We make crop-care equipment for small and medium farms and sell it through dealers. Rice and vegetable growers ask them for a battery-powered spraying drone that can also spread seed and granular fertiliser.

1. Volume is 300 a year. Factory cost, with one battery, should stay under €4,000.
2. It carries 8 kg of dry material of 0.75 kg/l or denser. It discharges at least 6 kg a minute over a strip at least 5 m wide from 3 m up, and the pilot can shut it off in flight.
3. The spraying equipment stays aboard while it spreads, ready to deliver 2 l/min at 3 bar. The liquid tank is a separate order and will take the dry container's place.
4. It flies at least 7 minutes from full load on the pack our dealers stock: 12 cells, 44.4 V, 16 Ah, 4.2 kg, 188 x 80 mm in plan and 163 mm high, with a latch pocket in one broad face 117 mm above its base.
5. Full thrust is at least 1.6 times the loaded weight. If one rotor stops, it comes down under power with its load.
6. Two people lift it: at most 23 kg with battery, unloaded.
7. With rotors turning it fits a 2.2 m square. For the trailer it packs into 1.75 x 1.6 m without tools.
8. It is filled from sacks while standing on the ground, so the filling mouth is at most 0.85 m high.
9. The container and the spreading gear come off in the field without tools, for washing.
10. It survives level landings that press with twice its loaded weight.
11. It works in fertiliser dust and light rain, and is rinsed with a hose every day.
12. One pull by hand cuts all power. Dealers replace arms, motors and propellers with hand tools.

---

**What 8 kg asks of the aircraft**

At 0.75 kg/l, 8 kg fills 10.7 litres; I give the hopper about 12. A drone of this class weighs about 18 kg with its battery, and my sum of the pieces comes nearer 20, so I size everything for 28 kg at take-off, or 275 N. A loaded hover then takes 46 N a rotor with six rotors. Need 5 asks for 440 N in all. A level landing at twice the weight puts 137 N on each of four legs.

**Six rotors, because one may stop**

Four larger rotors would be cheaper and could take less ground, but a four-rotor machine that loses one falls. With six, the opposite rotor is idled and four remain: 4 x 83 N = 332 N, or 1.2 times the weight. The price is two more motors, and yaw that can't then be commanded apart from tilt.

The propellers are 610 mm across. Rotor centres lie 675 mm ahead and astern, and 382 by 587 mm at the sides. The nearest tips clear by 46 mm, and the turning rotors cover 1.96 x 1.78 m.

**A hopper through the middle**

A hopper slung under the body would need taller legs. One on top would need a long chute past the electronics. I let it pass through the frame: a wide bin above, a 122 x 126 mm column below, and the spreader at its foot. The load stays near the centre as it empties, and the mouth is 725 mm above the ground. The battery stands upright behind it; pump and controller go in front.

The hole splits the upper deck in two. At full thrust the three front rotors make 83 N x (0.675 + 2 x 0.382) m = 119 N·m about the middle. Over 90 mm between plates that is 1.3 kN, so two aluminium ties join the decks past the hopper.

Plates are 2 mm 6061 aluminium, cut by laser. Carbon laminate would save about 40% of their mass, but the cost aim rules it out. Carbon is kept for the bought 35 x 32 mm arm tubes. At the knuckle's mouth a side arm sees 83 N x 396 mm = 33 N·m, or 26 MPa on 1,268 mm³.

**Folding round the body**

Folding the arms down fails: a side arm is 495 mm long and the lower roots are 444 mm above the ground. They fold sideways instead, all anticlockwise by 105°. The two front side arms sit 44 mm lower, so the rear right tube passes over the front right one with 9 mm between. The lamp under its pod clears that tube by only 2.5 mm, so the play and sag of both arms are still to be worked out. They fold in this order: rear right, tail, rear left, front left, nose, front right.

Each knuckle turns on an M5 bolt between the ears of a fork. A sprung 6 mm pin, 18 mm from the pivot, locks it open or folded. Peak motor torque loads the pin with 2.4 / 0.018 = 133 N. One fork and one knuckle serve all six arms. At 1,800 of each a year, forks are sawn from one extrusion and milled, and knuckles are milled from block.

**Motors and propellers**

Each rotor needs 1.3 N·m in a loaded hover against 1.5 rated, and 2.4 at 5,300 rpm, which is also the motor's peak. I buy stator and magnets as a frameless set and turn the base and bell. Two 6900 bearings carry a hardened shaft, and a circlip takes the thrust. The pod halves are die cast; the lower one is finned and cools a 60 A controller.

Blades fold on a sleeve between two 7075 plates. At top speed a blade pulls 0.052 kg x 0.13 m x (555 rad/s)² = 2,100 N, or 16 MPa across its eye. At 1,800 of each hand a year, moulding in glass-filled nylon pays.

**Metering and throwing**

A shutter under the hopper uncovers two ports of about 1,040 mm² each. A servo with a 19 mm crank drives it through a slot: 0.6 N·m steady becomes 1.7 at mid travel and 2.4 at the ends. Rubber lips give way to a granule caught on closing. An agitator turns above at 50 rpm; 1.5 N·m gives 32 N at its feet, 47 mm out.

The 200 mm disc turns at 900 rpm, so its rim runs at 9.4 m/s. At 0.1 kg/s it needs 0.1 x 94 x 0.1² = 0.09 N·m against 0.2 rated. Servo, agitator motor and board sit in a dry room between two ducts; the disc's motor is sealed and hangs under the floor. If the disc jams, the board shuts the gate.

**What fertiliser and 300 a year choose**

The hopper is rotomoulded HDPE: fertiliser doesn't attack it, and the tool is cheap for 300 parts. The process asks for round corners and an even wall; both ends are moulded shut and milled open. Gate, port plate and agitator are laser-cut stainless. Spreader housing, skirt, disc and clamps are moulded nylon, with draft and even walls.

Legs and skids are bent 18 x 1.5 mm tube. As a plain cantilever down to the middle of its rubber foot, a leg sees 137 N x 243 mm = 33 N·m, or 112 MPa on 296 mm³.

**Power, leads and hoses**

Battery leads reach a heavy-copper board in the tail through one anti-spark plug, which isolates everything. Without fuses a shorted arm lead could start a fire, so each rotor has its own on the board: 50 A, for a peak of 35 A. A blown one stops only that rotor. They are soldered, and a blown one costs a new board. The plus lead feeds the board through a screwed 150 A strip fuse. That carries the hover's 85 A, and 210 A for seconds; at three times a rotor fuse's rating it should blow last. Arm leads pass a 22 mm bore at each fold and lie in a loose coil in the tube, so folding doesn't pull on the plugs. The pump feeds four 110-015 nozzles under the two low arms through 6 mm hoses; its suction hose is parked while the hopper is in.

**Assembly and service**

Forks, brackets, board and pump go on the lower plate; then rails, hopper seat, battery box and decks close it. Landing gear, arms, walls and covers follow, then hopper, spreader, battery and propellers. In the field, three thumb screws and a plug free the spreader. It needs a 47 mm drop and has 59 mm. The level sensor is unplugged, two turn buttons are opened, and the hopper lifts out; the spreader then comes out sideways over a skid. An arm comes off with its pivot bolt, lock, lead bush and plug; the low arms also have a hose, and the nose arm a radar lead.

**Check against the brief**

1. Cost: not costed; pieces, tools and labour are to be priced against €4,000 before release. Aluminium plates, the rotomoulded hopper and one fork and knuckle for all arms serve it.
2. Load: met, 12 litres for 10.7. Rate, strip width and tight closing are to be tested.
3. Spraying: the nozzles pass 4 x 0.59 = 2.4 l/min at 3 bar, and the pump is rated at 5 l/min. Its pressure at that flow is to be tested.
4. Flight time: to be tested. Six rotors at 535 W and 85% efficiency draw 85 A; 80% of 16 Ah lasts about 9 minutes. By its sizes the pack fits: the box is 189 x 81 mm at its floor for 188 x 80, and the latch lies 116 to 118.5 mm up for a pocket at 117. The pocket's own height is to be measured.
5. Thrust: 498 / 275 = 1.8 by calculation, to be tested. With one rotor out, four carry 69 N each, at about 2.4 x 69 / 83 = 2.0 N·m. That is under the motors' peak but over their 1.5 rating, so it serves only for a short descent; heating and control are to be tested.
6. Mass: estimated at 18 to 20 kg, to be weighed.
7. Size: met, 1.96 x 1.78 m turning for 2.2 m square, and about 1.56 x 1.39 m packed for 1.75 x 1.6.
8. Mouth height: met, 725 mm for 850.
9. Field removal: met; every fastening involved is worked by hand.
10. Landing: the legs hold, with 112 MPa where 6063-T6 yields at 170 or more; the whole gear is to be drop-tested. A landing on one leg alone would make four times that, and bend it. The 2 mm plate over the leg brackets has yet to be calculated, and needs a doubler there if it yields.
11. Dust and rinsing: to be tested. The motors are vented and their windings only varnished, which is the weak spot here. If they don't stand the rinsing, the stators must be potted.
12. Isolation and repair: met. Six rotor fuses and a main one are meant to keep a shorted arm lead or board from starting a fire; that each can break the pack's short-circuit current, and that the main one blows last, is to be tested. The quarter metre of main lead from plug to board lies ahead of them, with only the pack's own protection, which is the weak spot here. That stays open: the pack's maker must show that it cuts a short there, or the main fuse must move up to the plug.

design.py (build123d, millimetres) builds the pieces and their assembly, and ends with product, the parts list, where each made piece names the folder of its shop programs. Part 1 of 5:

FILE: design.py
"""Six-rotor agricultural drone with a drop-in granule hopper and a disc spreader. The nose points to -x, its left side to -y."""

import math
from collections import namedtuple
from functools import cache

from build123d import *


CLEAR = {3: 3.4, 4: 4.5, 5: 5.5}  # clearance holes
CLINCH_HOLE = {3: 4.2, 5: 6.4}
PILOT_HOLE = 2.3  # for 2.9 tapping screws
LEAD_IN = 0.5
GRIP = 0.06  # by which plugs are tight
WASHERS = {4: (9, 4.3, 0.8), 5: (10, 5.3, 1)}  # ISO 7089
GLAND_PLAY = 0.2
SPRING_D, SPRING_BORE, SPRING_T, SPRING_H = 16, 8.2, 0.4, 0.9  # disc spring DIN 2093 C, free

# Centre frame
PLATE_T = 2
PLATE_Z, DECK_Z = 420, 510  # undersides of the lower plate and of the two decks
FLOOR_Z, DECK_TOP = PLATE_Z + PLATE_T, DECK_Z + PLATE_T
FRAME_H = DECK_Z - FLOOR_Z
END_X = 265  # roots of the nose and tail arms
SIDE_X, SIDE_Y, SIDE_ANGLE = 150, 150, 62  # roots of the side arms
WAIST_X, WAIST_Y = 112, 135
RAIL_L, RAIL_W, RAIL_H, RAIL_WALL = 250, 15, 45, 1.5
RAIL_Y = WAIST_Y - RAIL_W / 2
POST_D, POST_TOP, POST_EDGE, POST_XS = 8, 491, 0.3, (-96, -32, 32, 96)
POST_HOLE, POST_H = 8.5, POST_TOP - FLOOR_Z - RAIL_WALL  # the posts pass through the rail's top and clamp its floor
TIE_Y, TIE_T, TIE_H, TIE_X, TIE_END, TIE_SEAT_X = 117, 8, 16, 117, 14, 64  # the ties carry the thrust from deck to deck past the hopper
SPACERS = [(x, side * y) for x, y in ((-116, 55), (164, 76)) for side in (-1, 1)]
SPACER_TAP, SPACER_DRILL = 12, 15
WALL_T, WALL_L, WALL_INSET = 1.5, 133, 3.5  # corner walls
WALL_GAP, FLAP_W, FLAP_L, FLAP_HOLE, FLAP_PITCH = 0.3, 36, 16, 10, 22  # their screwed flaps let them come out for service
FRONT_DECK_X, HORN_X, REAR_DECK_X = -106, -88, 68
CANOPY_SCREW_ALONG, CANOPY_SCREW_Z, STANDOFF_L = 32, 503, 10  # from the middle of a front wall
DECK_KNOB_D, DECK_KNOB_H, DECK_KNOB_T, DECK_KNOB_NECK = 20, 13, 6, 10
LABEL_X, LABEL_Z, LABEL_L, LABEL_H, LABEL_T = 30, 445, 64, 38, 0.8

# Arm folds
FORK_W, FORK_WALL, FORK_BACK, FORK_FLANGE = 52, 6, 22, 6
EAR_T, EAR_R, FORK_GAP = 6, 8, 32
FORK_HALF = FORK_GAP / 2 + EAR_T
FORK_FILLET = 2
FORK_SCREWS = [(-16, -18), (-16, 18), (-10, 0)]
PIVOT_X, PIVOT_Y, PIVOT_D = 10.5, 18, 5.03
LOCK_R, LOCK_THREAD, LOCK_PIN, LOCK_HOLE, LOCK_DEPTH, LOCK_TRAVEL = 18, 10, 5.97, 6.03, 5, 5.5  # a sprung pin in the lower ear holds the arm open or folded
LOCK_X = PIVOT_X + LOCK_R
EAR_L = LOCK_X + EAR_R
WAY_D, WAY_EDGE = 22, 1  # cable way through fork and knuckle
HARNESS_D, COIL_R, COIL_PITCH, COIL_RAMP = 8, 11, 90, 60  # the leads lie in a loose coil in the tube, which pays out at the fold
VENT_D, VENT_Z, AERIAL_STEM = 6.5, 46, 12  # drains the body, and takes the aerial in the nose
FOLD = 180 - 2 * math.degrees(math.atan((FORK_W / 2 - PIVOT_Y) / PIVOT_X))  # until the knuckle's side meets the fork
TONGUE_H, TONGUE_SIDE, TONGUE_L, SHOULDER_L, KNUCKLE_L = 31.9, 17, 39, 53, 99
SOCKET_D, SOCKET_BORE, SOCKET_FLOOR = 41, 35.1, 42
LUG_H, LUG_STEP, LUG_CORNER = 12, 19.6, 4.5
SLIT_W, SLIT_SAW_D, SLIT_X, SLIT_Y = 1.5, 40, 72, 34.5
CLAMP_XS, CLAMP_Y = (73, 91), 22.6
LIMIT_X = 47.5

# Arms; all fold anticlockwise from above, round the body
TUBE_D, TUBE_BORE, TUBE_HOLE = 35, 32, 4.2
END_ARM, SIDE_ARM = 410, 495  # from the root to the rotor's axis
LOW_Z, HIGH_Z = FLOOR_Z + FORK_HALF, DECK_Z - FORK_HALF
Arm = namedtuple("Arm", "name x y heading z length spin")  # spin: 1 is anticlockwise from above
ARMS = [
    Arm("nose", -END_X, 0, 180, HIGH_Z, END_ARM, 1),
    Arm("front left", -SIDE_X, -SIDE_Y, 180 + SIDE_ANGLE, LOW_Z, SIDE_ARM, -1),
    Arm("rear left", SIDE_X, -SIDE_Y, -SIDE_ANGLE, HIGH_Z, SIDE_ARM, 1),
    Arm("tail", END_X, 0, 0, HIGH_Z, END_ARM, -1),
    Arm("rear right", SIDE_X, SIDE_Y, SIDE_ANGLE, HIGH_Z, SIDE_ARM, 1),
    Arm("front right", -SIDE_X, SIDE_Y, 180 - SIDE_ANGLE, LOW_Z, SIDE_ARM, -1),
]
FOLD_ORDER = ["rear right", "tail", "rear left", "front left", "nose", "front right"]

# Motor pods
POD_D, POD_H, POD_WALL, POD_EDGE, POD_DRAFT, POD_GAP = 80, 20, 2.5, 4, 3, 0.15  # POD_H and POD_GAP: each half
POD_NECK, POD_STOP, POD_WAY = 90, 42, 32  # inboard of the rotor's axis: the clamp's end, the tube's end
POD_EAR_XS, POD_EAR_Y, POD_EAR_W, POD_EAR_H = (-53, -80), 23.5, 7.5, 7
POD_BOSS_D, POD_RIM_X = 7, 34
FINS, FIN_PITCH, FIN_T, FIN_H, FIN_R = 6, 9, 2.4, 3, 32  # under the speed controller
PEG_X, PEG_D, PEG_H = -66, 4, 2  # keeps the motor upright on its tube
PHASE_R, PHASE_ANGLES, PHASE_HOLE, PHASE_LEAD = 29, (48, 70, 92), 6, 3.5
PHASE_Z, BULLET_D, BULLET_L, BULLET_PIN, BULLET_GRIP = 3.5, 5.5, 12, 4, 0.015  # the plugs pass the holes
ESC_X, ESC_SIZE, ESC_SOCKETS_W, ESC_TAP = 10, (36, 44, 16), 8, 5  # lies flat on the cover's floor
ESC_SCREWS, PILOT_PLAY = [(16, -FIN_PITCH), (16, FIN_PITCH)], 0.06
LENS_X, LENS_D, LENS_OUT, LENS_WALL, LENS_FLANGE = -22, 20, 4, 1.5, 24
ROD_SCREW_Y = 2 * FIN_PITCH

# Motors, from the top of the pod
BELL_D, BELL_WALL, BELL_Z, BELL_TOP, BELL_WEB = 78, 1, 1, 25, 2.5
BELL_BOSS_D, BELL_BOSS_TOP = 35, 31
BELL_VENTS, BELL_VENT_D, BELL_VENT_R = 6, 12, 25
STATOR_D, STATOR_BORE, STATOR_Z, STATOR_H, STATOR_SLOTS, COIL_HEAD = 68, 44, 6, 13, 24, 2.6
MAGNETS, MAGNET_T, AIR_GAP, MAGNET_OVER = 28, 1.6, 0.4, 0.5
BASE_D, BASE_TOP, BASE_PILOT_D, BASE_PILOT_H, BASE_BORE = 47, 21.5, 26, 2, 19
MOTOR_PCD, MOTOR_TAP, BASE_HOLE_D, BASE_HOLE_R = 35, 9, 5.5, 16  # four M4; lightening holes between them
BEARING_BORE, BEARING_RACE, BEARING_D, BEARING_W = 10, 13.8, 22, 6  # 6900
SEAT_D, SHAFT_D = BEARING_D - 0.01, BEARING_BORE - 0.02  # N7; the shaft slides through the inner rings, and is bonded there under the washer's preload
SHAFT_END, SHAFT_HEAD_D, SHAFT_HEAD_H, SHAFT_PRESS = -5, 13, 2.5, 0.04
CLIP_GROOVE_D, CLIP_GROOVE_W, CLIP_T = 9.6, 1.1, 1  # DIN 471
PRELOAD_D, PRELOAD_H, PRELOAD_FREE = 13.6, 1.2, 1.7

# Propellers, 24 x 8 inches
PROP_D, BLADE_PIVOT_R, HUB_SCREW_R = 610, 24, 12.5
HUB_T, HUB_END_R, HUB_SIDE_R = 3, 11, 8
SLEEVE_D, SLEEVE_BORE, SLEEVE_H = 8, 5.3, 7
WASHER_D, WASHER_BORE, WASHER_T = 22, 8.4, 0.5
ROOT_W, ROOT_T, ROOT_L, ROOT_NECK, ROOT_DRAFT = 34, 5.9, 40, 24, 1
BUSH_D, BUSH_BORE = 12, 8.05  # moulded into the root
BLADE_EDGE, BLADE_CAMBER, BLADES_ASIDE, ROTOR_RPM = 0.8, 0.03, 84, 5300  # 83 N and 2.4 N m at this speed; a loaded hover takes 46 N and 1.3 N m
BLADE_ROWS = [  # from the pivot: place, chord, thickness, pitch angle, sweep, rise
    (24, 19, 4.8, 0, 0, 0), (38, 27, 5.6, 3, 0, -0.3), (54, 38, 5.5, 16, -2, 0), (78, 53, 4.9, 17, -5, 1), (110, 57, 4.5, 14, -6, 2),
    (150, 52, 3.9, 11, -5, 3), (195, 43, 3.1, 9, -4, 5), (235, 33, 2.4, 7, -4, 7), (263, 24, 1.9, 6, -5, 8), (PROP_D / 2 - BLADE_PIVOT_R, 11, 1.4, 6, -8, 9)]
BLADE_FOLD = 180 - math.degrees(math.atan(HUB_SCREW_R / BLADE_PIVOT_R) + math.asin((ROOT_W + SLEEVE_D) / 2 / math.hypot(HUB_SCREW_R, BLADE_PIVOT_R)))

# Covers: three points on each facet of the right half
COVER_WALL, COVER_EDGE = 2, 6
CANOPY_INSIDE = (-180, 0, 530)
NOSE_TIP, CANOPY_PEAK, CANOPY_SHOULDER = (-277, 24, 534), (-136, 48, 604), (-148, 80, 588)
CANOPY_CHEEK, CANOPY_WING = (-180, 141, 521), (-126, 167, 521)
CANOPY_BACK, CANOPY_HEEL = ((-137, 604), (-108, 512)), ((-109.8, 532), (-109.4, 512))
CANOPY_HEM = [(-300, 534), (-262, 528), (-222, 505), (-181, 477), (-135, 480), (-115, 484), (-112, 512.5), (-60, 512.5)]  # lower edge, from the side
CANOPY_GAP, SKIRT_DRAFT = 1, 1  # round the decks
NOSE_BACK, NOSE_H, NOSE_DRAFT = -226, 20, 1
NOSE_SCREWS, NOSE_HEAD_HOLE = [(-234, -32), (-234, 32)], 9.5  # the fork's screws pass its floor and bear on the deck
REAR_INSIDE = (170, 0, 525)
REAR_TOP, REAR_TAIL_X, REAR_LEAN = ((68, 540), (237, 552)), 264, 14
REAR_WELLS, WELL_D, WELL_DRAFT = [(84, -115), (84, 115), (228, 0)], 11.5, 1.5
LEAD_AT, LEAD_D, LEAD_PITCH, LEAD_SLOT, LEAD_GLAND = (192, 36), 6.5, 8, 20, 25  # the main leads are sealed and gripped in the deck
BATTERY_LATCH_Z, LATCH_POST_D, LATCH_POCKET = 550, 16, 6

# Hopper: height, front, back, half width, front and rear chamfer
AXIS_X = -8  # of the column and the spreader
HOPPER_WALL, HOPPER_CORNER = 3, 24
NECK = (-129, 57, 104, 17, 17)
COLUMN = (-69, 53, 63, 18, 18)
GROOVE, GROOVE_Z = (-64, 48, 58, 15, 15), 413.5  # for the turn buttons
FLUTE_W, FLUTE_DEPTH, FLUTE_TOP = 38, 3, 398  # down both sides of the column
SEAT_TOP, TAPER_Z, OUTLET_D, OUTLET_Z, OUTLET_TOP = 494, 453, 118, 160, 193
HOPPER_TOP, RIM_W, OUTLET_BORE = 724.5, 10, 111
SHOULDER = (-77, 59, 104, 30, 17)
HOPPER_ROWS = [
    (OUTLET_Z, *COLUMN), (GROOVE_Z, *COLUMN), (GROOVE_Z + 5, *GROOVE), (GROOVE_Z + 10.5, *GROOVE), (GROOVE_Z + 15.5, *COLUMN), (TAPER_Z, *COLUMN), (SEAT_TOP, *SHOULDER),
    (504, -82, 63, 109, 36, 17), (543, -98, 64, 111, 36, 17), (636, -136, 64, 111, 18, 18), (668, -134, 62, 109, 18, 18), (680, *NECK), (HOPPER_TOP, *NECK)]
SENSOR_Y, SENSOR_Z, SENSOR_D, SENSOR_HOLE, SENSOR_STEM = -12, 263, 12, 12.5, 11
SENSOR_HEAD, SENSOR_SOCKET, SENSOR_PLUG_L = 8, 8, 20
SENSOR_WAY_X, SENSOR_WAY_W = COLUMN[0] - SENSOR_HEAD - 3, 21  # the sensor passes plate and seat when the hopper is lifted out
SEAT_L, SEAT_T, SEAT_PLAY, SEAT_TAPER_PLAY = 210, 3, 1, 1.5
PAD_SIZE, PAD_Y, PAD_Z = (12, 20, 2), 32, 480  # steady the hopper fore and aft
LATCH_REACH, LATCH_TAIL, LATCH_W, LATCH_T = 23.5, 22, 16, 2.5
LATCH_WASHER_T, LATCH_SLEEVE_H, LATCH_STOP_D = 0.8, 4, 7
LATCH_STOP = (-(LATCH_W + LATCH_STOP_D) / 2, (LATCH_W + LATCH_STOP_D) / 2)  # meets the button's tail when shut, and its nose a quarter turn on
LATCH_Z, LATCH_POST_H = PLATE_Z - LATCH_WASHER_T - LATCH_T, BATTERY_LATCH_Z - LATCH_WASHER_T - DECK_TOP
LATCH_Y = COLUMN[2] - (LATCH_Z - GROOVE_Z) + LATCH_REACH  # the nose lies on the groove's lower flank

# Lid
LID_Z, LID_TOP, LID_WALL, LID_GAP, LID_DRAFT = 711, 731, 2, 2.5, 1
HINGE_X, HINGE_Z, HINGE_PIN, PIN_HOLE = -139.4, LID_Z, 3, 3.1  # the pins are bonded: a press fit would craze the lugs
LID_LUG_W, LID_LUG_R = 4.4, 4
CATCH_W, CATCH_Z, CATCH_SLOT, CATCH_LIP, CATCH_LIFT = 22, 689, 2.5, 3.5, 7.5
LID_RIB_X, LID_RIB_L, LID_RIB_TIP_L, LID_RIB_T, LID_RIB_DRAFT, LID_RIB_R = 44, 168, 120, 1.5, 0.5, 0.5  # behind the catch, inside the hopper's mouth
STUD_Z, STUD_HOLE, STUD_BOLT_HOLE = 702, 9, 5.1  # the catch snaps over a screw's head
BRACKET_T, BRACKET_HALF, BRACKET_Z, BRACKET_TOP = 1.2, 60, 682, 707
BRACKET_NOSE, BRACKET_RISE, BRACKET_HEEL = 8, 3.5, 4  # the ears' outline round the pin
BRACKET_SCREW_Y, BRACKET_SCREW_Z = 48, 689
GASKET_T, GASKET_W, GASKET_IN = 6, 6, 1  # soft EPDM sponge, 14 kPa at a quarter's squeeze

# Battery, 12 cells, 16 Ah
BATTERY_X, BATTERY_L, BATTERY_W, BATTERY_Z, BATTERY_TOP = 111, 80, 188, 434, 597
BOX_WALL, BOX_PLAY, BOX_TOP, BOX_DRAFT, BOX_R = 2, 0.5, 536, 0.6, 8
BOX_FEET, BOX_AIR = [(BATTERY_X + x, y) for x in (-30, 30) for y in (-60, 60)], (56, 96, 10)  # air for the battery
BOX_FLARE, BOX_FLARE_H, BOX_RIM = 2.6, 8, 1.2  # leads the battery in
BAY_X, BAY_Y, BAY_LAP = 157, 100, 2.4  # the cut-out in the rear deck; the rear cover laps the box's rim
BATTERY_LATCH_X = BATTERY_X + BATTERY_L / 2 - LATCH_POCKET + 1 + LATCH_REACH
PLUG_X, PLUG_Z, PLUG_SIZE = 246, 596, (30, 20, 16)

# Landing gear
GEAR_D, GEAR_WALL, GEAR_BEND = 18, 1.5, 54
FOOT_D, FOOT_L, FOOT_END, FOOT_GRIP = 28, 63, 5, 0.8
SKID_HALF, SKID_Y, SKID_Z = 345, 205, FOOT_D / 2
HUMP_FOOT, HUMP_TOP, HUMP_H = 177, 96, 66
LEG_TOP_X, LEG_TOP_Y, LEG_X, LEG_LEAN, HIP_Z, KNEE_Z = 107, 85, 243, 16, 332, 157
BAR_D, BAR_Z, BAR_FLOOR, SHELL_GAP = 14, 118, 14, 0.15
TEE_L, TEE_D, TEE_WALL, TEE_BRANCH, TEE_FLOOR, TEE_PLAY = 36, 23.6, 2.55, 42, 3, 0.1
TEE_PAD_D, TEE_BOLT_UP, TEE_DRAFT = 9, 30, 0.5
BOLT_GRIP, BOLT_HOLE = 24, 4.2
LEG_FLANGE, LEG_FLANGE_W, LEG_FLANGE_T = (-23, 44), 29, 6
LEG_SCREWS = [(x, y) for x in (-18, 38) for y in (-9.5, 9.5)]
LEG_SOCKET_BORE = GEAR_D + 0.1
LEG_SOCKET_H, LEG_SOCKET_DEPTH, LEG_RIB_W, LEG_BOLT_DOWN = 28, 25, 7, 17

# Spray rods under the two low motors
ROD_L, ROD_SOCKET, ROD_FLANGE_T, ROD_BOLT = 139, 24, 3, 13
YOKE_HALF, YOKE_W, YOKE_H, YOKE_WALL, YOKE_TURN = 105, 25, 14, 2.3, 12
YOKE_CROWN, YOKE_END = (13, 0), (92, -21)  # where its back begins to fall, and ends
NOZZLE_D, NOZZLE_L, NOZZLE_STEM, NOZZLE_BARB, NOZZLE_CAP_H = 15, 50, 10, 22, 20
HOSE_D, SPLITTER_UP, SPLITTER_OUT, HOSE_CLIP_X, ROD_CLIP_UP = 6, 57, 19, 275, 32

# Spreader, about its own axis
COLLAR_TOP, COLLAR_Z, HOUSING_WALL, HOUSING_DRAFT = 176, 151, 2.5, 1
HOUSING_CONE, HOUSING_RIM = (78, 116), (84.5, 113)  # radius, height
RIB_ANGLES, RIB_T, RIB_KNEE = (-45, 45), 2.4, (73, 143)
FLANGE_D, FLANGE_T, LIP_H = 230, 4, 2
PAN_Z, PAN_T, PAN_D = 93, 2, 196  # the floor plate
PAN_TOP = PAN_Z + PAN_T
PAN_BOLTS, PAN_PCD = 6, 183
SEAL_D, SEAL_T, SEAL_GAP = 175, 2, 1.4  # foam under the housing and its ducts
KNOB_ANGLES, KNOB_Z, KNOB_PAD_R, KNOB_PAD_W, KNOB_PAD_T, KNOB_INSERT_D = (30, 150, 270), 167, 64.2, 13, 3.4, 5
KEY_ANGLE, KEY_W, KEY_R, KEY_H, KEY_NOTCH = 48, 4.4, 56.3, 5, 5  # clocks the spreader on the hopper's outlet
SPREADER_LEAD_ANGLE, SPREADER_LEAD_Z, SPREADER_LEAD_D, SPREADER_GLAND, GLAND_PAD_W, GLAND_PAD_T = 135, 129, 6, 12, 22, 4
SKIRT_D, SKIRT_Z, SKIRT_BORE, SKIRT_FLAT, SKIRT_T = 332, 72, 166, 204, 2.5
PORT_R, PORT_HALF, PORT_LIP, PORT_T, PORT_PLATE_R = (25, 55), 25, 12, 1.5, 59.3  # PORT_HALF and PORT_LIP are angles; the hopper's outlet seats on the plate
PORT_POST_R, PORT_POST_D, LEDGE_R = 51, 6.4, 58.3
WIPER_T, WIPER_R = 1.5, 58  # its lips give way to a granule that the gate shuts on
GATE_T, GATE_R, GATE_PLAY, GATE_WING = 2, 57.5, 0.3, 101
GATE_WEB, GATE_WEB_R, GATE_CORNER = 27, 46, 4  # GATE_WEB is an angle; the web behind each wing passes inside the port plate's posts
GATE_Z = OUTLET_Z - PORT_T - WIPER_T - GATE_PLAY - GATE_T
ROOF_Z, DUCT_R, DUCT_HALF, DUCT_WALL = 147, (25, 57), 30, 2  # the drives and the board lie dry under the roof, between the two ducts
TOWER_R, TOWER_WALL, TOWER_STEP_R = 21, 2.3, 24.5
DISC_D, DISC_Z, DISC_T, VANES, VANE_H, VANE_T = 200, 61, 2.5, 6, 8.5, 2.4  # the vanes run below the skirt's rim
VANE_PATH = [(29, 0), (62, -6), (94, -28)]
DISC_PCD, DISC_PILOT = 26, 12
STIR_Z = 179  # face of the agitator's gearbox
STIR_T, STIR_W, STIR_LEG_R, STIR_R, STIR_CLEAR, STIR_SCREW_R = 2.5, 15, 25.5, 47, 6, 10  # its feet sweep over the ports
CAP_Z, CAP_D, CAP_H, CAP_SIDE_H, CAP_NECK_D, CAP_NECK_Z = 175, 47, 27, 12, 32, 15
CAP_SKIRT_BORE, CAP_SKIRT_H, CAP_HOLE, CAP_BORE, CAP_SET_Z, CAP_TAP = 43, 9.5, 8.1, 23, 18, 8  # the skirt's ceiling backs the V-ring VA-8 at its fitted width
SERVO_R, SERVO_ANGLE, SERVO_SEAL_CORD = 35, 270, 2
CRANK_R, CRANK_SWING, CRANK_PIN, HORN_D, HORN_T = 19, 85, 3, 9, 2
GATE_SWING = math.degrees(math.atan2(CRANK_R * math.sin(math.radians(CRANK_SWING)), SERVO_R + CRANK_R * math.cos(math.radians(CRANK_SWING))))  # each way from the middle
CONTROL_OUTLINE = [(-28, -21), (28, -21), (52, -35), (52, -40), (26, -60), (-18, -60), (-44, -34), (-44, -30)]
CONTROL_SCREWS, CONTROL_Z, BOARD_T = [(-12, -54), (-14, -26), (45, -37.5)], 132, 1.6  # it hangs with its plugs toward the floor
CONTROL_PLUGS = {"supply": (-27, -37), "disc": (1, -27), "agitator": (16, -25.5), "servo": (33.5, -48)}

# Bought drives
GearMotor = namedtuple("GearMotor", "d gear can shaft flat cut out boss boss_h pcd screw deep")
STIR_MOTOR = GearMotor(36, 33, 40, 8, 7, 11, 18, 22, 2.5, 28, 3, 7)
DISC_MOTOR_D, DISC_MOTOR_H, DISC_MOTOR_PCD, DISC_MOTOR_TAP = 50, 24, 40, 5
DISC_SHAFT_D, DISC_FLANGE_D, DISC_FLANGE_T = 12, 36, 5
DISC_LEAD_Y, DISC_LEAD_HOLE = 16.5, (18, 11, 3)  # passes the plug; the motor's back covers it
SERVO_L, SERVO_W, SERVO_EARS, SERVO_EAR_T, SERVO_UP, SERVO_DOWN, SERVO_AX = 40.4, 20, 54.5, 2.5, 10, 26.7, 10.1
SERVO_HOLES = [(SERVO_AX - SERVO_L / 2 + x, y) for x in (-24.75, 24.75) for y in (-5, 5)]
SERVO_SPLINE, SERVO_SPLINE_TOP, SERVO_BOSS_D, SERVO_BOSS_H = 5.9, 15.4, 13, 1.6
SPLINE_TEETH, SPLINE_ROOT, SPLINE_PLAY = 25, 5.4, 0.05  # the standard servo spline
SERVO_Z = ROOF_Z - SERVO_BOSS_H - SERVO_UP  # under its ears

# Electrics in the body
PDB_X, PDB_L, PDB_W, PDB_STANDOFF, PDB_T = 200, 60, 116, 12, 2
PDB_SCREWS = [(x, y) for x in (-25, 25) for y in (-53, 53)]
PDB_PITCH, PDB_ROW = 13, 37
PDB_SOCKETS = {name: ((k - 1.5) * PDB_PITCH, row * PDB_ROW) for row, names in ((-1, (None, "nose", "front left", "rear left")), (0, (None, None, None, "tail")), (1, ("avionics", "payload", "front right", "rear right")))
               for k, name in enumerate(names) if name}
PDB_MAINS = [(-16, 6), (0, 6)]  # plus, minus
ROTOR_FUSE = (5, 11, 4)
ROTOR_FUSES = [(x, y - math.copysign(15, y)) if y else (x - 10, y) for name, (x, y) in PDB_SOCKETS.items() if name not in ("avionics", "payload")]  # each beside its socket
MAIN_FUSE_AT, MAIN_FUSE_L, MAIN_FUSE_W, MAIN_FUSE_T, MAIN_FUSE_PITCH, MAIN_FUSE_BODY = (-21, -24), 41, 12, 1.5, 30, (12, 17, 8)
FUSE_POST_D, FUSE_POST_H, FUSE_FOOT_HOLE, FUSE_FOOT_L = 10, 6, 7.3, 3.5  # the main fuse's terminals
FUSE_POSTS = [(MAIN_FUSE_AT[0], MAIN_FUSE_AT[1] + side * MAIN_FUSE_PITCH / 2) for side in (-1, 1)]
SOCKET_SIZE, PLUG_H = (16, 8.2, 9), 12
POLE_PITCH, POLE_HOLE, MAIN_HOLE = 7.2, 4.5, 5.5  # XT60; 8 AWG leads
PUMP_X, PUMP_D, PUMP_L, PUMP_FOOT = -200, 46, 104, (56, 104, 4)
PUMP_SCREWS = [(x, y) for x in (-20, 20) for y in (-30, 30)]
PUMP_BARBS, BARB_L, BARB_HOLE = [(-12, -44), (-12, 44), (22, 0)], 16, 10  # two outlets and the inlet
REGULATOR_X, REGULATOR_Y, REGULATOR_SIZE, REGULATOR_HOLES = -138, 38, (34, 47, 24), 57
CONTROLLER_X, CONTROLLER_SIZE = -178, (62, 42, 20)
GNSS_AT, RECEIVER_AT = (-165, 60), (-168, -62)
RADAR_X, RADAR_SIZE = 125, (38, 44, 18)  # under the nose arm, where its beam clears the landing gear
CAMERA_AT, CAMERA_FOOT, CAMERA_SCREW_Y, CAMERA_DROP, CAMERA_TILT = (-235.5, 24), (12, 26, 4), 10, 11, 15  # under the lower plate, where it looks past the nose arm
DECK_GROMMET_AT, PLATE_GROMMET_AT, GROMMET_HOLE = (-212, 40), (-111, 0), 16
SPREADER_SOCKET_AT, SOCKET_STEM, SPREADER_PLUG_L = (-111, -28), 10, 32

UP = (Align.CENTER, Align.CENTER, Align.MIN)
DOWN = (Align.CENTER, Align.CENTER, Align.MAX)


def tan(angle):
    return math.tan(math.radians(angle))


def polar(radius, angle):
    return radius * math.cos(math.radians(angle)), radius * math.sin(math.radians(angle))


def outline(points, plane=Plane.XY):
    """A closed figure through (u, v) points; a third value rounds that corner."""
    turning = sum(a[0] * b[1] - a[1] * b[0] for a, b in zip(points, [*points[1:], points[0]]))
    with BuildSketch(plane) as figure:
        Polygon(*[p[:2] for p in (points if turning > 0 else points[::-1])], align=None)
        for u, v, radius in (p for p in points if len(p) == 3):
            fillet(figure.vertices().sort_by_distance((u, v, 0))[0], radius)
    return figure.sketch


def half_section(points):
    """(radius, height) points, to be revolved about z."""
    return outline(points, Plane.XZ)


def both_sides(points):
    """The right half of an outline, and its mirror image."""
    return [*points, *[(p[0], -p[1], *p[2:]) for p in reversed(points)]]


def tangent(centre, radius, start, side):
    """Where a line from start touches a circle."""
    way = Vector(*start) - Vector(*centre)
    u, v = polar(radius, math.degrees(math.atan2(way.Y, way.X) + side * math.acos(radius / way.length)))
    return centre[0] + u, centre[1] + v


def root_at(arm):
    """On the arm's axis at the fork's face; x points outward."""
    return Pos(arm.x, arm.y, arm.z) * Rot(0, 0, arm.heading)


def plan(place, x=0, y=0):
    point = (place * Pos(x, y)).position
    return point.X, point.Y


def fork_screws(arms):
    return [plan(root_at(arm), *screw) for arm in arms for screw in FORK_SCREWS]


FRONT_ARMS, REAR_ARMS = [a for a in ARMS if a.x < 0], [a for a in ARMS if a.x > 0]
END_CORNER = (END_X, FORK_W / 2)
SIDE_CORNER, WAIST_CORNER = (plan(Pos(SIDE_X, SIDE_Y) * Rot(0, 0, SIDE_ANGLE), 0, y) for y in (-FORK_W / 2, FORK_W / 2))
LEG_PLACES = [Pos(x * LEG_TOP_X, y * LEG_TOP_Y, PLATE_Z) * Rot(0, 0, 90 - 90 * x) for x in (-1, 1) for y in (-1, 1)]


def wall_plane(end, side):
    """The middle of a corner wall, halfway up: x toward the side arm, y up or down, z outward."""
    a, b = (Vector(end * x, side * y, FLOOR_Z) for x, y in (END_CORNER, SIDE_CORNER))
    along = (b - a).normalized()
    out = Vector(along.Y, -along.X) * end * side
    return Plane((a + b) / 2 - out * WALL_INSET + Vector(0, 0, FRAME_H / 2), x_dir=along, z_dir=out)


def wall_at(end, side):
    """On a corner wall's outer face; z points inward."""
    return wall_plane(end, side).location * Pos(0, 0, WALL_T / 2) * Rot(180, 0, 0)


FLAP_XS = (-FLAP_PITCH / 2, FLAP_PITCH / 2)
TIE_SCREWS, TIE_SEAT_SCREWS = ([(end * x, side * TIE_Y) for end in (-1, 1) for side in (-1, 1)] for x in (TIE_X, TIE_SEAT_X))


def wall_screws(end, sides=(-1, 1)):
    return [plan(wall_at(end, side) * Pos(x, 0, FLAP_HOLE)) for side in sides for x in FLAP_XS]


def hopper_corners(front, back, half, front_cut, rear_cut, inset=0):
    """An eight-sided section with round corners, moved in by inset."""
    front, back, half, r = front + inset, back - inset, half - inset, HOPPER_CORNER - inset
    front_cut, rear_cut = (cut - inset * (2 - math.sqrt(2)) for cut in (front_cut, rear_cut))
    return both_sides([(back, half - rear_cut, r), (back - rear_cut, half, r), (front + front_cut, half, r), (front, half - front_cut, r)])


def hopper_section(z, *sizes, inset=0):
    return outline(hopper_corners(*sizes, inset), Plane.XY.offset(z))


def sensor_way(z, out):
    """The channel that the level sensor rises in, moved out by out."""
    front, half = SENSOR_WAY_X - out, SENSOR_WAY_W / 2 + out
    return outline([(front, SENSOR_Y - half, 2 + out), (AXIS_X, SENSOR_Y - half), (AXIS_X, SENSOR_Y + half), (front, SENSOR_Y + half, 2 + out)], Plane.XY.offset(z))


LATCH_PLACES = {side: Pos(AXIS_X, side * LATCH_Y, LATCH_Z) * Rot(0, 0, -90 * side) for side in (-1, 1)} | {"battery": Pos(BATTERY_LATCH_X, 0, BATTERY_LATCH_Z) * Rot(0, 0, 180)}
HOPPER_LATCH_STOPS = [plan(LATCH_PLACES[side], *LATCH_STOP) for side in (-1, 1)]
CAMERA_SCREWS = [(CAMERA_AT[0], CAMERA_AT[1] + side * CAMERA_SCREW_Y) for side in (-1, 1)]


# ---------------------------------------------------------------- centre frame


def make_lower_plate():
    rear = [END_CORNER, SIDE_CORNER, WAIST_CORNER, (WAIST_X, WAIST_Y, 5)]
    with BuildPart() as plate:
        with BuildSketch():
            add(outline(both_sides([*rear, *[(-p[0], *p[1:]) for p in reversed(rear)]])))
            add(hopper_section(0, *COLUMN, inset=-2 * SEAT_PLAY), mode=Mode.SUBTRACT)
            add(sensor_way(0, SEAT_PLAY), mode=Mode.SUBTRACT)
            with Locations(*fork_screws(ARMS), *SPACERS, *[(x, y) for x in POST_XS for y in (-RAIL_Y, RAIL_Y)],
                           *[plan(leg, *screw) for leg in LEG_PLACES for screw in LEG_SCREWS], *[(PUMP_X + x, y) for x, y in PUMP_SCREWS], *HOPPER_LATCH_STOPS):
                Circle(CLEAR[4] / 2, mode=Mode.SUBTRACT)
            with Locations(*BOX_FEET, *[(PDB_X + x, y) for x, y in PDB_SCREWS], *wall_screws(-1), *wall_screws(1), *CAMERA_SCREWS):
                Circle(CLEAR[3] / 2, mode=Mode.SUBTRACT)
            with Locations((AXIS_X, -LATCH_Y), (AXIS_X, LATCH_Y)):
                Circle(CLINCH_HOLE[5] / 2, mode=Mode.SUBTRACT)
            with Locations(*[(PUMP_X + x, y) for x, y in PUMP_BARBS]):
                Circle(BARB_HOLE / 2, mode=Mode.SUBTRACT)
            with Locations(PLATE_GROMMET_AT):
                Circle(GROMMET_HOLE / 2, mode=Mode.SUBTRACT)
            with Locations(SPREADER_SOCKET_AT):
                Circle(SENSOR_HOLE / 2, mode=Mode.SUBTRACT)
            with Locations((BATTERY_X, 0)):
                RectangleRounded(*BOX_AIR, mode=Mode.SUBTRACT)
        extrude(amount=PLATE_T)
    return plate.part


def make_front_deck():
    corners = [(-x, y) for x, y in (END_CORNER, SIDE_CORNER, WAIST_CORNER)]
    with BuildPart() as deck:
        with BuildSketch():
            add(outline(both_sides([*corners, (HORN_X, WAIST_Y, 3), (HORN_X, WAIST_Y - RAIL_W, 3), (FRONT_DECK_X, WAIST_Y - 2 * RAIL_W, 8)])))
            with Locations(*fork_screws(FRONT_ARMS), *SPACERS[:2], *TIE_SCREWS[:2], (POST_XS[0], -RAIL_Y), (POST_XS[0], RAIL_Y)):
                Circle(CLEAR[4] / 2, mode=Mode.SUBTRACT)
            with Locations((REGULATOR_X, -REGULATOR_Y), (REGULATOR_X, REGULATOR_Y)), GridLocations(0, REGULATOR_HOLES, 1, 2):
                Circle(CLEAR[3] / 2, mode=Mode.SUBTRACT)
            with Locations(*both_sides([DECK_GROMMET_AT])):
                Circle(GROMMET_HOLE / 2, mode=Mode.SUBTRACT)
            with Locations(*NOSE_SCREWS):
                Circle(CLINCH_HOLE[3] / 2, mode=Mode.SUBTRACT)
            with Locations(*wall_screws(-1)):
                Circle(CLEAR[3] / 2, mode=Mode.SUBTRACT)
        extrude(amount=PLATE_T)
    return deck.part


def make_rear_deck():
    with BuildPart() as deck:
        with BuildSketch():
            add(outline(both_sides([END_CORNER, SIDE_CORNER, WAIST_CORNER, (REAR_DECK_X, WAIST_Y, 3), (REAR_DECK_X, BAY_Y, 2), (BAY_X, BAY_Y, BOX_R)])))
            with Locations(*fork_screws(REAR_ARMS), *SPACERS[2:], *TIE_SCREWS[2:], (POST_XS[-1], -RAIL_Y), (POST_XS[-1], RAIL_Y)):
                Circle(CLEAR[4] / 2, mode=Mode.SUBTRACT)
            with Locations(*REAR_WELLS):
                Circle(CLINCH_HOLE[3] / 2, mode=Mode.SUBTRACT)
            with Locations(LEAD_AT):
                Circle((LEAD_GLAND + GLAND_PLAY) / 2, mode=Mode.SUBTRACT)
            with Locations(*wall_screws(1)):
                Circle(CLEAR[3] / 2, mode=Mode.SUBTRACT)
            with Locations((BATTERY_LATCH_X, 0)):
                Circle(CLEAR[5] / 2, mode=Mode.SUBTRACT)
        extrude(amount=PLATE_T)
    return deck.part


WALL_FLAT = FRAME_H / 2 - 2 * WALL_T  # from the middle to where the bends begin
STANDOFF_HOLES = both_sides([(CANOPY_SCREW_ALONG, CANOPY_SCREW_Z - FLOOR_Z - FRAME_H / 2)])  # the upper takes the standoff, the lower drains the body


def wall_web(holes):
    with BuildSketch() as web:
        Rectangle(WALL_L, FRAME_H - 2 * WALL_GAP)
        with GridLocations(0, FRAME_H, 1, 2):
            Rectangle(FLAP_W + 2 * WALL_T, FRAME_H - 2 * WALL_FLAT, mode=Mode.SUBTRACT)  # frees the bends
        for place in holes:
            with Locations(place):
                Circle(CLINCH_HOLE[3] / 2, mode=Mode.SUBTRACT)
    return web.sketch


def make_corner_wall(holes):
    half, t = FRAME_H / 2, WALL_T
    flap = [(WALL_FLAT - 1, 0), (half, 0, 2 * t), (half, FLAP_L), (half - t, FLAP_L), (half - t, t, t), (WALL_FLAT - 1, t)]
    with BuildPart() as wall:
        extrude(wall_web(holes), amount=t)
        for side in (-1, 1):
            extrude(outline([(side * p[0], *p[1:]) for p in flap], Plane.YZ), amount=FLAP_W / 2, both=True)
        with Locations(*[Pos(x, 0, FLAP_HOLE) * Rot(90, 0, 0) for x in FLAP_XS]):
            Cylinder(CLINCH_HOLE[3] / 2, 2 * FRAME_H, mode=Mode.SUBTRACT)
    return wall.part


def make_front_wall():
    return make_corner_wall(STANDOFF_HOLES)


def make_rear_wall():
    return make_corner_wall([])


def make_side_rail():
    with BuildPart() as rail:
        with BuildSketch(Plane.YZ):
            Rectangle(RAIL_W, RAIL_H)
            Rectangle(RAIL_W - 2 * RAIL_WALL, RAIL_H - 2 * RAIL_WALL, mode=Mode.SUBTRACT)
        extrude(amount=RAIL_L / 2, both=True)
        with Locations(*[(x, 0) for x in POST_XS]):
            Hole(CLEAR[4] / 2)
            Cylinder(POST_HOLE / 2, RAIL_H, align=UP, mode=Mode.SUBTRACT)
    return rail.part


TIE_RISE = DECK_Z - POST_TOP
TIE_HOLES = [Pos(side * x, y, TIE_T / 2) * Rot(-90, 0, 0) for side in (-1, 1) for x, y in ((TIE_X, TIE_RISE), (TIE_SEAT_X, 0))]


def tie_outline():
    """The seat's flange lies on y = 0; the ends rise to the decks."""
    outer, inner = TIE_X + TIE_END / 2, TIE_X - TIE_END / 2
    right = [(outer, -TIE_H, 10), (outer, TIE_RISE), (inner, TIE_RISE), (inner, 0, 4)]
    return outline([*right, *[(-p[0], *p[1:]) for p in reversed(right)]])


def make_deck_tie():
    with BuildPart() as tie:
        extrude(tie_outline(), amount=TIE_T)
        with Locations(*TIE_HOLES):
            Cylinder(2, SPACER_TAP - 2, align=DOWN, mode=Mode.SUBTRACT)  # M4
            Cylinder(1.65, SPACER_DRILL - 2, align=DOWN, mode=Mode.SUBTRACT)
    return tie.part


def tapped_pillar(d, length, size, core):
    with BuildPart() as pillar:
        Cylinder(d / 2, length, align=UP)
        chamfer(pillar.edges().filter_by(GeomType.CIRCLE), POST_EDGE)
        with Locations(Rot(180, 0, 0), Pos(0, 0, length)):
            Cylinder(size / 2, SPACER_TAP, align=DOWN, mode=Mode.SUBTRACT)
            Cylinder(core / 2, SPACER_DRILL, align=DOWN, mode=Mode.SUBTRACT)
    return pillar.part


def make_post():
    return tapped_pillar(POST_D, POST_H, 4, 3.3)


def make_spacer():
    return tapped_pillar(POST_D, FRAME_H, 4, 3.3)


def make_latch_post():
    """Carries the battery's turn button on the rear deck."""
    return tapped_pillar(LATCH_POST_D, LATCH_POST_H, 5, 4.2)


def make_name_plate():
    with BuildPart() as plate:
        with BuildSketch():
            RectangleRounded(LABEL_L, LABEL_H, 3)
        extrude(amount=LABEL_T)
    return plate.part


# ---------------------------------------------------------------- arm folds


def fork_profile(stock=0):
    """The extruded section, in x and z; stock is left in the gap between the ears."""
    top, gap = FRAME_H - FORK_HALF, FORK_GAP / 2 - stock
    return [(-FORK_BACK, -FORK_HALF), (EAR_L, -FORK_HALF), (EAR_L, -gap), (stock, -gap), (stock, gap), (EAR_L, gap), (EAR_L, FORK_HALF), (0, FORK_HALF, FORK_FILLET / 2), (0, top),
            (-FORK_BACK, top), (-FORK_BACK, top - FORK_FLANGE), (-FORK_WALL, top - FORK_FLANGE, FORK_FILLET), (-FORK_WALL, FORK_FLANGE - FORK_HALF, FORK_FILLET), (-FORK_BACK, FORK_FLANGE - FORK_HALF)]


FORK_LOCKS = [turn * Pos(LOCK_X, -PIVOT_Y, FORK_HALF) for turn in (Location(), Rot(180, 0, 0))]


def make_fork():
    """Stands between the plates, ears down for a low arm and ears up for a high one; each way up has its own holes for pivot and lock."""
    with BuildPart() as fork:
        extrude(outline(fork_profile(), Plane.XZ), amount=FORK_W / 2, both=True)
        fillet(fork.edges().filter_by(Axis.Z).group_by(Axis.X)[-1], EAR_R)
        with BuildSketch(Plane.YZ):
            Circle(WAY_D / 2)
            with Locations((0, VENT_Z)):
                Circle(VENT_D / 2)
        extrude(amount=-FORK_WALL, mode=Mode.SUBTRACT)
        with Locations((PIVOT_X, -PIVOT_Y), (PIVOT_X, PIVOT_Y)):
            Hole(PIVOT_D / 2)
        with Locations(*FORK_LOCKS):
            Cylinder(LOCK_THREAD / 2, EAR_T, align=DOWN, mode=Mode.SUBTRACT)  # M10 x 1
        with Locations(*FORK_SCREWS):
            Hole(2)  # M4
    return fork.part


def socket_section(corners, x=0):
    """The round socket, drawn out to the corners (y, z) that are given for its upper half."""
    with BuildSketch(Plane.YZ.offset(x)) as section:
        Circle(SOCKET_D / 2)
        for y, z in corners:
            touch = tangent((0, 0), SOCKET_D / 2, (y, z), math.copysign(1, y))
            add(outline(both_sides([(y, z), touch])))
    return section.sketch


SHOULDER_CORNERS, LUG_CORNERS = [(-FORK_W / 2, TONGUE_H / 2), (FORK_W / 2, TONGUE_H / 2)], [(-FORK_W / 2, LUG_H / 2)]
LOCK_HOLES = [plan(Pos(PIVOT_X, PIVOT_Y) * Rot(0, 0, -angle), LOCK_R) for angle in (0, FOLD)]  # open, folded


def tongue_section():
    return outline(both_sides([(-TONGUE_SIDE, TONGUE_H / 2), (FORK_W / 2, TONGUE_H / 2)]), Plane.YZ)


def make_knuckle():
    with BuildPart() as knuckle:
        extrude(tongue_section(), amount=TONGUE_L, dir=(1, 0, 0))
        fillet(knuckle.edges().filter_by(Axis.Z).group_by(Axis.X)[0].sort_by(Axis.Y)[-1], EAR_R)
        extrude(socket_section(SHOULDER_CORNERS, TONGUE_L), amount=SHOULDER_L - TONGUE_L, dir=(1, 0, 0))
        extrude(socket_section(LUG_CORNERS, SHOULDER_L), amount=KNUCKLE_L - SHOULDER_L, dir=(1, 0, 0))
        seat = [(SHOULDER_L, -LUG_STEP, LUG_CORNER), (SHOULDER_L, -FORK_W), (KNUCKLE_L, -FORK_W), (KNUCKLE_L, -LUG_STEP)]
        extrude(outline(seat, Plane.XY.offset(LUG_H / 2)), amount=SOCKET_D, mode=Mode.SUBTRACT)  # for the heads of the clamp screws
        bore = SOCKET_BORE / 2
        revolve(outline([(0, 0), (0, WAY_D / 2 + WAY_EDGE), (WAY_EDGE, WAY_D / 2), (SOCKET_FLOOR, WAY_D / 2), (SOCKET_FLOOR, bore), (KNUCKLE_L - LEAD_IN, bore),
                         (KNUCKLE_L, bore + LEAD_IN), (KNUCKLE_L, 0)]), Axis.X, mode=Mode.SUBTRACT)
        with BuildSketch():
            with Locations((SLIT_X + KNUCKLE_L / 2, -SLIT_Y)):
                SlotCenterToCenter(KNUCKLE_L, SLIT_SAW_D)
        extrude(amount=SLIT_W / 2, both=True, mode=Mode.SUBTRACT)
        with Locations(*[(x, -CLAMP_Y) for x in CLAMP_XS]):
            Hole(1.5)  # M3
            Cylinder(CLEAR[3] / 2, LUG_H, align=UP, mode=Mode.SUBTRACT)
        with Locations((PIVOT_X, PIVOT_Y)):
            Hole(PIVOT_D / 2)
        with Locations(*LOCK_HOLES):
            Hole(LOCK_HOLE / 2)
        with Locations(Pos(LIMIT_X, 0, 0) * Rot(-90, 0, 0)):
            Cylinder(2, FORK_W, align=UP, mode=Mode.SUBTRACT)  # M4, the limit screw
    return knuckle.part


def make_arm_tube(length):
    """Roll-wrapped carbon tube, drawn from the arm's root."""
    with BuildPart() as tube:
        with BuildSketch(Plane.YZ.offset(SOCKET_FLOOR)):
            Circle(TUBE_D / 2)
            Circle(TUBE_BORE / 2, mode=Mode.SUBTRACT)
        extrude(amount=length - SOCKET_FLOOR - POD_STOP)
        with Locations(Pos(LIMIT_X, 0, 0) * Rot(90, 0, 0)):
            Cylinder(TUBE_HOLE / 2, 2 * TUBE_D, mode=Mode.SUBTRACT)
        with Locations((length + PEG_X, 0, 0)):
            Cylinder(TUBE_HOLE / 2, TUBE_D, align=UP, mode=Mode.SUBTRACT)
    return tube.part


# ---------------------------------------------------------------- pods


def pod_hollow(past):
    """The cup's inside and the tube's seat, which runs on by past."""
    r, top = POD_D / 2 - POD_WALL, POD_H - POD_WALL
    with BuildPart() as hollow:
        revolve(half_section([(0, 0), (r, 0), (r - POD_H * tan(POD_DRAFT), top, POD_EDGE - POD_WALL), (0, top)]), Axis.Z)
        revolve(outline([(-POD_NECK - past, 0), (-POD_NECK - past, TUBE_D / 2), (-POD_STOP, TUBE_D / 2), (-POD_STOP, POD_WAY / 2), (-r / 2, POD_WAY / 2), (-r / 2, 0)]), Axis.X)
    return hollow.part


def pod_half():
    """What both halves of a pod share, open side down: the cup, half of the tube's clamp, and its ears."""
    lean, r = POD_H * tan(POD_DRAFT), POD_D / 2
    with BuildPart() as half:
        revolve(half_section([(0, 0), (r, 0), (r - lean, POD_H, POD_EDGE), (0, POD_H)]), Axis.Z)
        with BuildSketch(Plane.YZ.offset(-POD_NECK)):
            Circle(SOCKET_D / 2)
        extrude(amount=POD_NECK - r + POD_EDGE + 3)
        with BuildSketch():
            with Locations(*[(x, 0) for x in POD_EAR_XS]):
                SlotCenterToCenter(2 * POD_EAR_Y, POD_EAR_W, rotation=90)
        extrude(amount=POD_EAR_H, taper=POD_DRAFT)
        extrude(outline([(-POD_NECK, 0), (lean * 2 - POD_NECK, 2 * POD_H), (-POD_NECK - 1, 2 * POD_H), (-POD_NECK - 1, 0)], Plane.XZ), amount=r, both=True, mode=Mode.SUBTRACT)
        add(pod_hollow(1), mode=Mode.SUBTRACT)
        with BuildSketch(Plane.XY.offset(POD_H - POD_WALL)):
            with Locations((POD_RIM_X + 0.7, 0)):
                SlotCenterToCenter(1.4, POD_BOSS_D + 1)
        extrude(amount=POD_WALL - POD_H, taper=POD_DRAFT - 1)
        split(bisect_by=Plane.XY.offset(POD_GAP))
    return half.part


POD_SCREWS = [(x, y) for x in POD_EAR_XS for y in (-POD_EAR_Y, POD_EAR_Y)]
MOTOR_SCREWS = [polar(MOTOR_PCD / 2, 45 + 90 * k) for k in range(4)]
PHASE_HOLES = [polar(PHASE_R, angle) for angle in PHASE_ANGLES]
ROD_SCREWS = both_sides([(0, ROD_SCREW_Y)])
SADDLE_TAP = 7.5


def saddle_casting():
    with BuildPart() as casting:
        add(pod_half())
        with Locations((PEG_X, 0, TUBE_D / 2 - PEG_H)):
            Cone(PEG_D / 2 - 0.05, PEG_D / 2, PEG_H + 0.5, align=UP)
    return casting.part


def make_pod_saddle():
    with BuildPart() as saddle:
        add(saddle_casting())
        Hole((BASE_PILOT_D + PILOT_PLAY) / 2)
        with Locations(*MOTOR_SCREWS):
            Hole(CLEAR[4] / 2)
        with Locations(*PHASE_HOLES):
            Hole(PHASE_HOLE / 2)
        with Locations(*POD_SCREWS):
            Hole(1.5)  # M3
        with Locations((POD_RIM_X, 0, POD_GAP)):
            Cylinder(1.5, SADDLE_TAP, align=UP, mode=Mode.SUBTRACT)  # M3
            Cylinder(1.25, SADDLE_TAP + 2, align=UP, mode=Mode.SUBTRACT)
    return saddle.part


def cover_casting():
    """The speed controller's heat sink: fins, with two pads for a spray rod between them."""
    with BuildPart() as casting:
        add(pod_half())
        with BuildSketch(Plane.XY.offset(POD_H)):
            for y in ((k - (FINS - 1) / 2) * FIN_PITCH for k in range(FINS)):
                end = math.sqrt(FIN_R ** 2 - y ** 2)
                start = LENS_X + LENS_FLANGE / 2 + 1 if abs(y) < LENS_D / 2 else -end
                with Locations(((start + end) / 2, y)):
                    SlotCenterToCenter(end - start, FIN_T)
            with Locations(*ROD_SCREWS):
                Circle(FIN_PITCH / 2)
        extrude(amount=FIN_H, taper=POD_DRAFT)
        with Locations((LENS_X, 0, POD_H)):
            Cylinder(LENS_D / 2 + 0.1, POD_WALL, align=DOWN, mode=Mode.SUBTRACT)
    return casting.part


def make_pod_cover():
    with BuildPart() as cover:
        add(cover_casting())
        with Locations(*POD_SCREWS, *ESC_SCREWS, (POD_RIM_X, 0)):
            Hole(CLEAR[3] / 2)
        with Locations(*ROD_SCREWS):
            Hole(1.5)  # M3
    return cover.part


def make_lamp_lens():
    r, top = LENS_D / 2, POD_WALL + LENS_OUT
    with BuildPart() as lens:
        revolve(half_section([(LENS_FLANGE / 2, -LENS_WALL), (LENS_FLANGE / 2, 0), (r, 0), (r - 0.2, top, 4.5), (0, top), (0, top - LENS_WALL),
                              (r - 0.2 - LENS_WALL, top - LENS_WALL, 3), (r - LENS_WALL, -LENS_WALL)]), Axis.Z)
    return lens.part


ESC_Z, BULLET_Y = POD_WALL - POD_H, ESC_SOCKETS_W - ESC_SIZE[1] / 2

def make_esc():
    """Potted speed controller on its aluminium base, with three phase sockets on top and the navigation LED on a tongue."""
    length, width, height = ESC_SIZE
    with BuildPart() as esc:
        with BuildSketch(Plane.XY.offset(ESC_Z)):
            with Locations((ESC_X, 0)):
                RectangleRounded(length, width, 8)
        extrude(amount=height)
        with Locations((ESC_X, BULLET_Y - ESC_SOCKETS_W / 2, ESC_Z + height)):
            Box(length - 6, ESC_SOCKETS_W, 2 * (PHASE_Z - ESC_Z - height), align=UP)
        with Locations(*[Pos(x, BULLET_Y, PHASE_Z) * Rot(90, 0, 0) for x, _ in PHASE_HOLES]):
            Cylinder(BULLET_PIN / 2, ESC_SOCKETS_W - 1, align=UP, mode=Mode.SUBTRACT)
        with Locations((LENS_X + 8, 0, ESC_Z + 3)):
            Box(24, 10, 2, align=UP)
        with Locations((LENS_X, 0, ESC_Z + 3)):
            Cylinder(3.5, 3, align=DOWN)
        with Locations(*[(x, y, ESC_Z) for x, y in ESC_SCREWS]):
            Cylinder(1.5, ESC_TAP, align=UP, mode=Mode.SUBTRACT)  # M3
    return esc.part


def make_phase_plug():
    with BuildPart() as plug:
        Cylinder(BULLET_D / 2, BULLET_L, align=UP)
        Cylinder((BULLET_PIN + BULLET_GRIP) / 2, ESC_SOCKETS_W - 1.5, align=DOWN)
    return plug.part


# ---------------------------------------------------------------- motors and propellers

BELL_CEILING = BELL_TOP - BELL_WEB
BASE_OUTSIDE = [(BASE_PILOT_D / 2 - LEAD_IN, -BASE_PILOT_H), (BASE_PILOT_D / 2, LEAD_IN - BASE_PILOT_H), (BASE_PILOT_D / 2, 0), (BASE_D / 2, 0), (BASE_D / 2, STATOR_Z),
                (STATOR_BORE / 2 - 0.025, STATOR_Z), (STATOR_BORE / 2 - 0.025, BASE_TOP - LEAD_IN), (STATOR_BORE / 2 - 0.025 - LEAD_IN, BASE_TOP)]
BASE_INSIDE = [(SEAT_D / 2 + LEAD_IN, BASE_TOP), (SEAT_D / 2, BASE_TOP - LEAD_IN), (SEAT_D / 2, BASE_TOP - BEARING_W), (BASE_BORE / 2, BASE_TOP - BEARING_W),
               (BASE_BORE / 2, BEARING_W - BASE_PILOT_H), (SEAT_D / 2, BEARING_W - BASE_PILOT_H), (SEAT_D / 2, LEAD_IN - BASE_PILOT_H), (SEAT_D / 2 + LEAD_IN, -BASE_PILOT_H)]
BASE_HOLES = [polar(BASE_HOLE_R, 90 * k) for k in range(4)]
MAGNET_TOP, BELL_BORE = STATOR_Z + STATOR_H + MAGNET_OVER, BELL_D / 2 - BELL_WALL
BELL_OUTSIDE = [(BELL_D / 2, BELL_Z), (BELL_D / 2, BELL_TOP - 1.5), (BELL_D / 2 - 1.5, BELL_TOP), (BELL_BOSS_D / 2, BELL_TOP),
                (BELL_BOSS_D / 2, BELL_BOSS_TOP - LEAD_IN), (BELL_BOSS_D / 2 - LEAD_IN, BELL_BOSS_TOP)]
BELL_INSIDE = [(BELL_BORE + 0.3, BELL_Z), (BELL_BORE, BELL_Z + 0.3), (BELL_BORE, MAGNET_TOP), (BELL_BORE - 1, MAGNET_TOP), (BELL_BORE - 1, BELL_CEILING)]
BELL_HOLE = BEARING_BORE
SHAFT_SEAT_D = BELL_HOLE + SHAFT_PRESS
CLIP_Z = -BASE_PILOT_H - CLIP_GROOVE_W
SHAFT_OUTSIDE = [(SHAFT_D / 2 - LEAD_IN, SHAFT_END), (SHAFT_D / 2, SHAFT_END + LEAD_IN), (SHAFT_D / 2, BELL_CEILING), (SHAFT_SEAT_D / 2, BELL_CEILING), (SHAFT_SEAT_D / 2, BELL_BOSS_TOP),
                 (SHAFT_HEAD_D / 2, BELL_BOSS_TOP), (SHAFT_HEAD_D / 2, BELL_BOSS_TOP + SHAFT_HEAD_H - LEAD_IN), (SHAFT_HEAD_D / 2 - LEAD_IN, BELL_BOSS_TOP + SHAFT_HEAD_H)]


def make_motor_base():
    with BuildPart() as base:
        revolve(half_section(BASE_OUTSIDE + BASE_INSIDE), Axis.Z)
        with Locations(*MOTOR_SCREWS):
            Cylinder(2, MOTOR_TAP, align=UP, mode=Mode.SUBTRACT)  # M4
            Hole(1.65)
        with Locations(*BASE_HOLES):
            Hole(BASE_HOLE_D / 2)
    return base.part


def make_motor_bell():
    with BuildPart() as bell:
        revolve(half_section([*BELL_OUTSIDE, (BELL_HOLE / 2, BELL_BOSS_TOP), (BELL_HOLE / 2, BELL_CEILING), *reversed(BELL_INSIDE)]), Axis.Z)
        with PolarLocations(BELL_VENT_R, BELL_VENTS):
            Hole(BELL_VENT_D / 2)
        with GridLocations(0, 2 * HUB_SCREW_R, 1, 2):
            Hole(2.5)  # M5
    return bell.part


def make_motor_shaft():
    with BuildPart() as shaft:
        revolve(half_section([(0, SHAFT_END), *SHAFT_OUTSIDE, (0, BELL_BOSS_TOP + SHAFT_HEAD_H)]), Axis.Z)
        with BuildSketch(Plane.XY.offset(CLIP_Z)):
            Circle(BEARING_BORE)
            Circle(CLIP_GROOVE_D / 2, mode=Mode.SUBTRACT)
        extrude(amount=CLIP_GROOVE_W, mode=Mode.SUBTRACT)
    return shaft.part


def make_stator():
    """Lamination stack with a coil on each tooth."""
    with BuildPart() as stator:
        with BuildSketch(Plane.XY.offset(STATOR_Z)):
            Circle(STATOR_D / 2)
            Circle(STATOR_BORE / 2, mode=Mode.SUBTRACT)
            with PolarLocations(STATOR_D / 2, STATOR_SLOTS, 180 / STATOR_SLOTS):
                Rectangle(8, 1.6, mode=Mode.SUBTRACT)
        extrude(amount=STATOR_H)
        with Locations((0, 0, STATOR_Z + STATOR_H / 2)), PolarLocations(PHASE_R, STATOR_SLOTS):
            Box(8.5, 5.8, STATOR_H + 2 * COIL_HEAD)
    return stator.part


def make_magnet_ring():
    """Magnets in their steel return ring."""
    inner = STATOR_D / 2 + AIR_GAP
    with BuildPart() as ring:
        with BuildSketch(Plane.XY.offset(STATOR_Z - MAGNET_OVER)):
            Circle(BELL_BORE - 0.025)
            Circle(inner, mode=Mode.SUBTRACT)
            with PolarLocations(inner, MAGNETS):
                Rectangle(2 * MAGNET_T, 1.4, mode=Mode.SUBTRACT)
        extrude(amount=STATOR_H + 2 * MAGNET_OVER)
    return ring.part


def make_hub_plate():
    with BuildPart() as plate:
        with BuildSketch():
            with GridLocations(2 * BLADE_PIVOT_R, 0, 2, 1):
                Circle(HUB_END_R)
            with GridLocations(0, 2 * HUB_SCREW_R, 1, 2):
                Circle(HUB_SIDE_R)
            square = math.degrees(math.atan2(BLADE_PIVOT_R, HUB_SCREW_R) + math.asin((HUB_END_R - HUB_SIDE_R) / math.hypot(BLADE_PIVOT_R, HUB_SCREW_R)))
            (eu, ev), (su, sv) = polar(HUB_END_R, square), polar(HUB_SIDE_R, square)
            add(outline(both_sides([(BLADE_PIVOT_R + eu, ev), (su, HUB_SCREW_R + sv), (-su, HUB_SCREW_R + sv), (-BLADE_PIVOT_R - eu, ev)])))
            with Locations(*HUB_HOLES):
                Circle(SLEEVE_BORE / 2, mode=Mode.SUBTRACT)
            Circle(SHAFT_HEAD_D / 2 + 0.1, mode=Mode.SUBTRACT)
        extrude(amount=HUB_T)
    return plate.part


HUB_HOLES = [(BLADE_PIVOT_R, 0), (-BLADE_PIVOT_R, 0), (0, HUB_SCREW_R), (0, -HUB_SCREW_R)]


def aerofoil(x, chord, thickness, pitch, sweep, rise, spin):
    """A section of the blade, with a narrow upright land at each edge; the leading edge lies toward spin * y."""
    def point(s, side):
        y = chord * (0.5 - s)
        swell = (thickness - BLADE_EDGE) * math.sin(math.pi * s ** 0.65) ** 0.8 if 0 < s < 1 else 0
        arch = 4 * s * (1 - s) * chord * BLADE_CAMBER * min(pitch / 6, 1)
        return spin * (sweep + y), rise + y * tan(pitch) + arch + side * (BLADE_EDGE + swell) / 2

    stations = (0, 0.04, 0.14, 0.32, 0.55, 0.8, 1)
    with BuildSketch(Plane.YZ.offset(x)) as section:
        with BuildLine():
            for side in (1, -1):
                Spline(*[point(s, side) for s in stations])
            for s in (0, 1):
                Line(point(s, 1), point(s, -1))
        make_face()
    return section.sketch
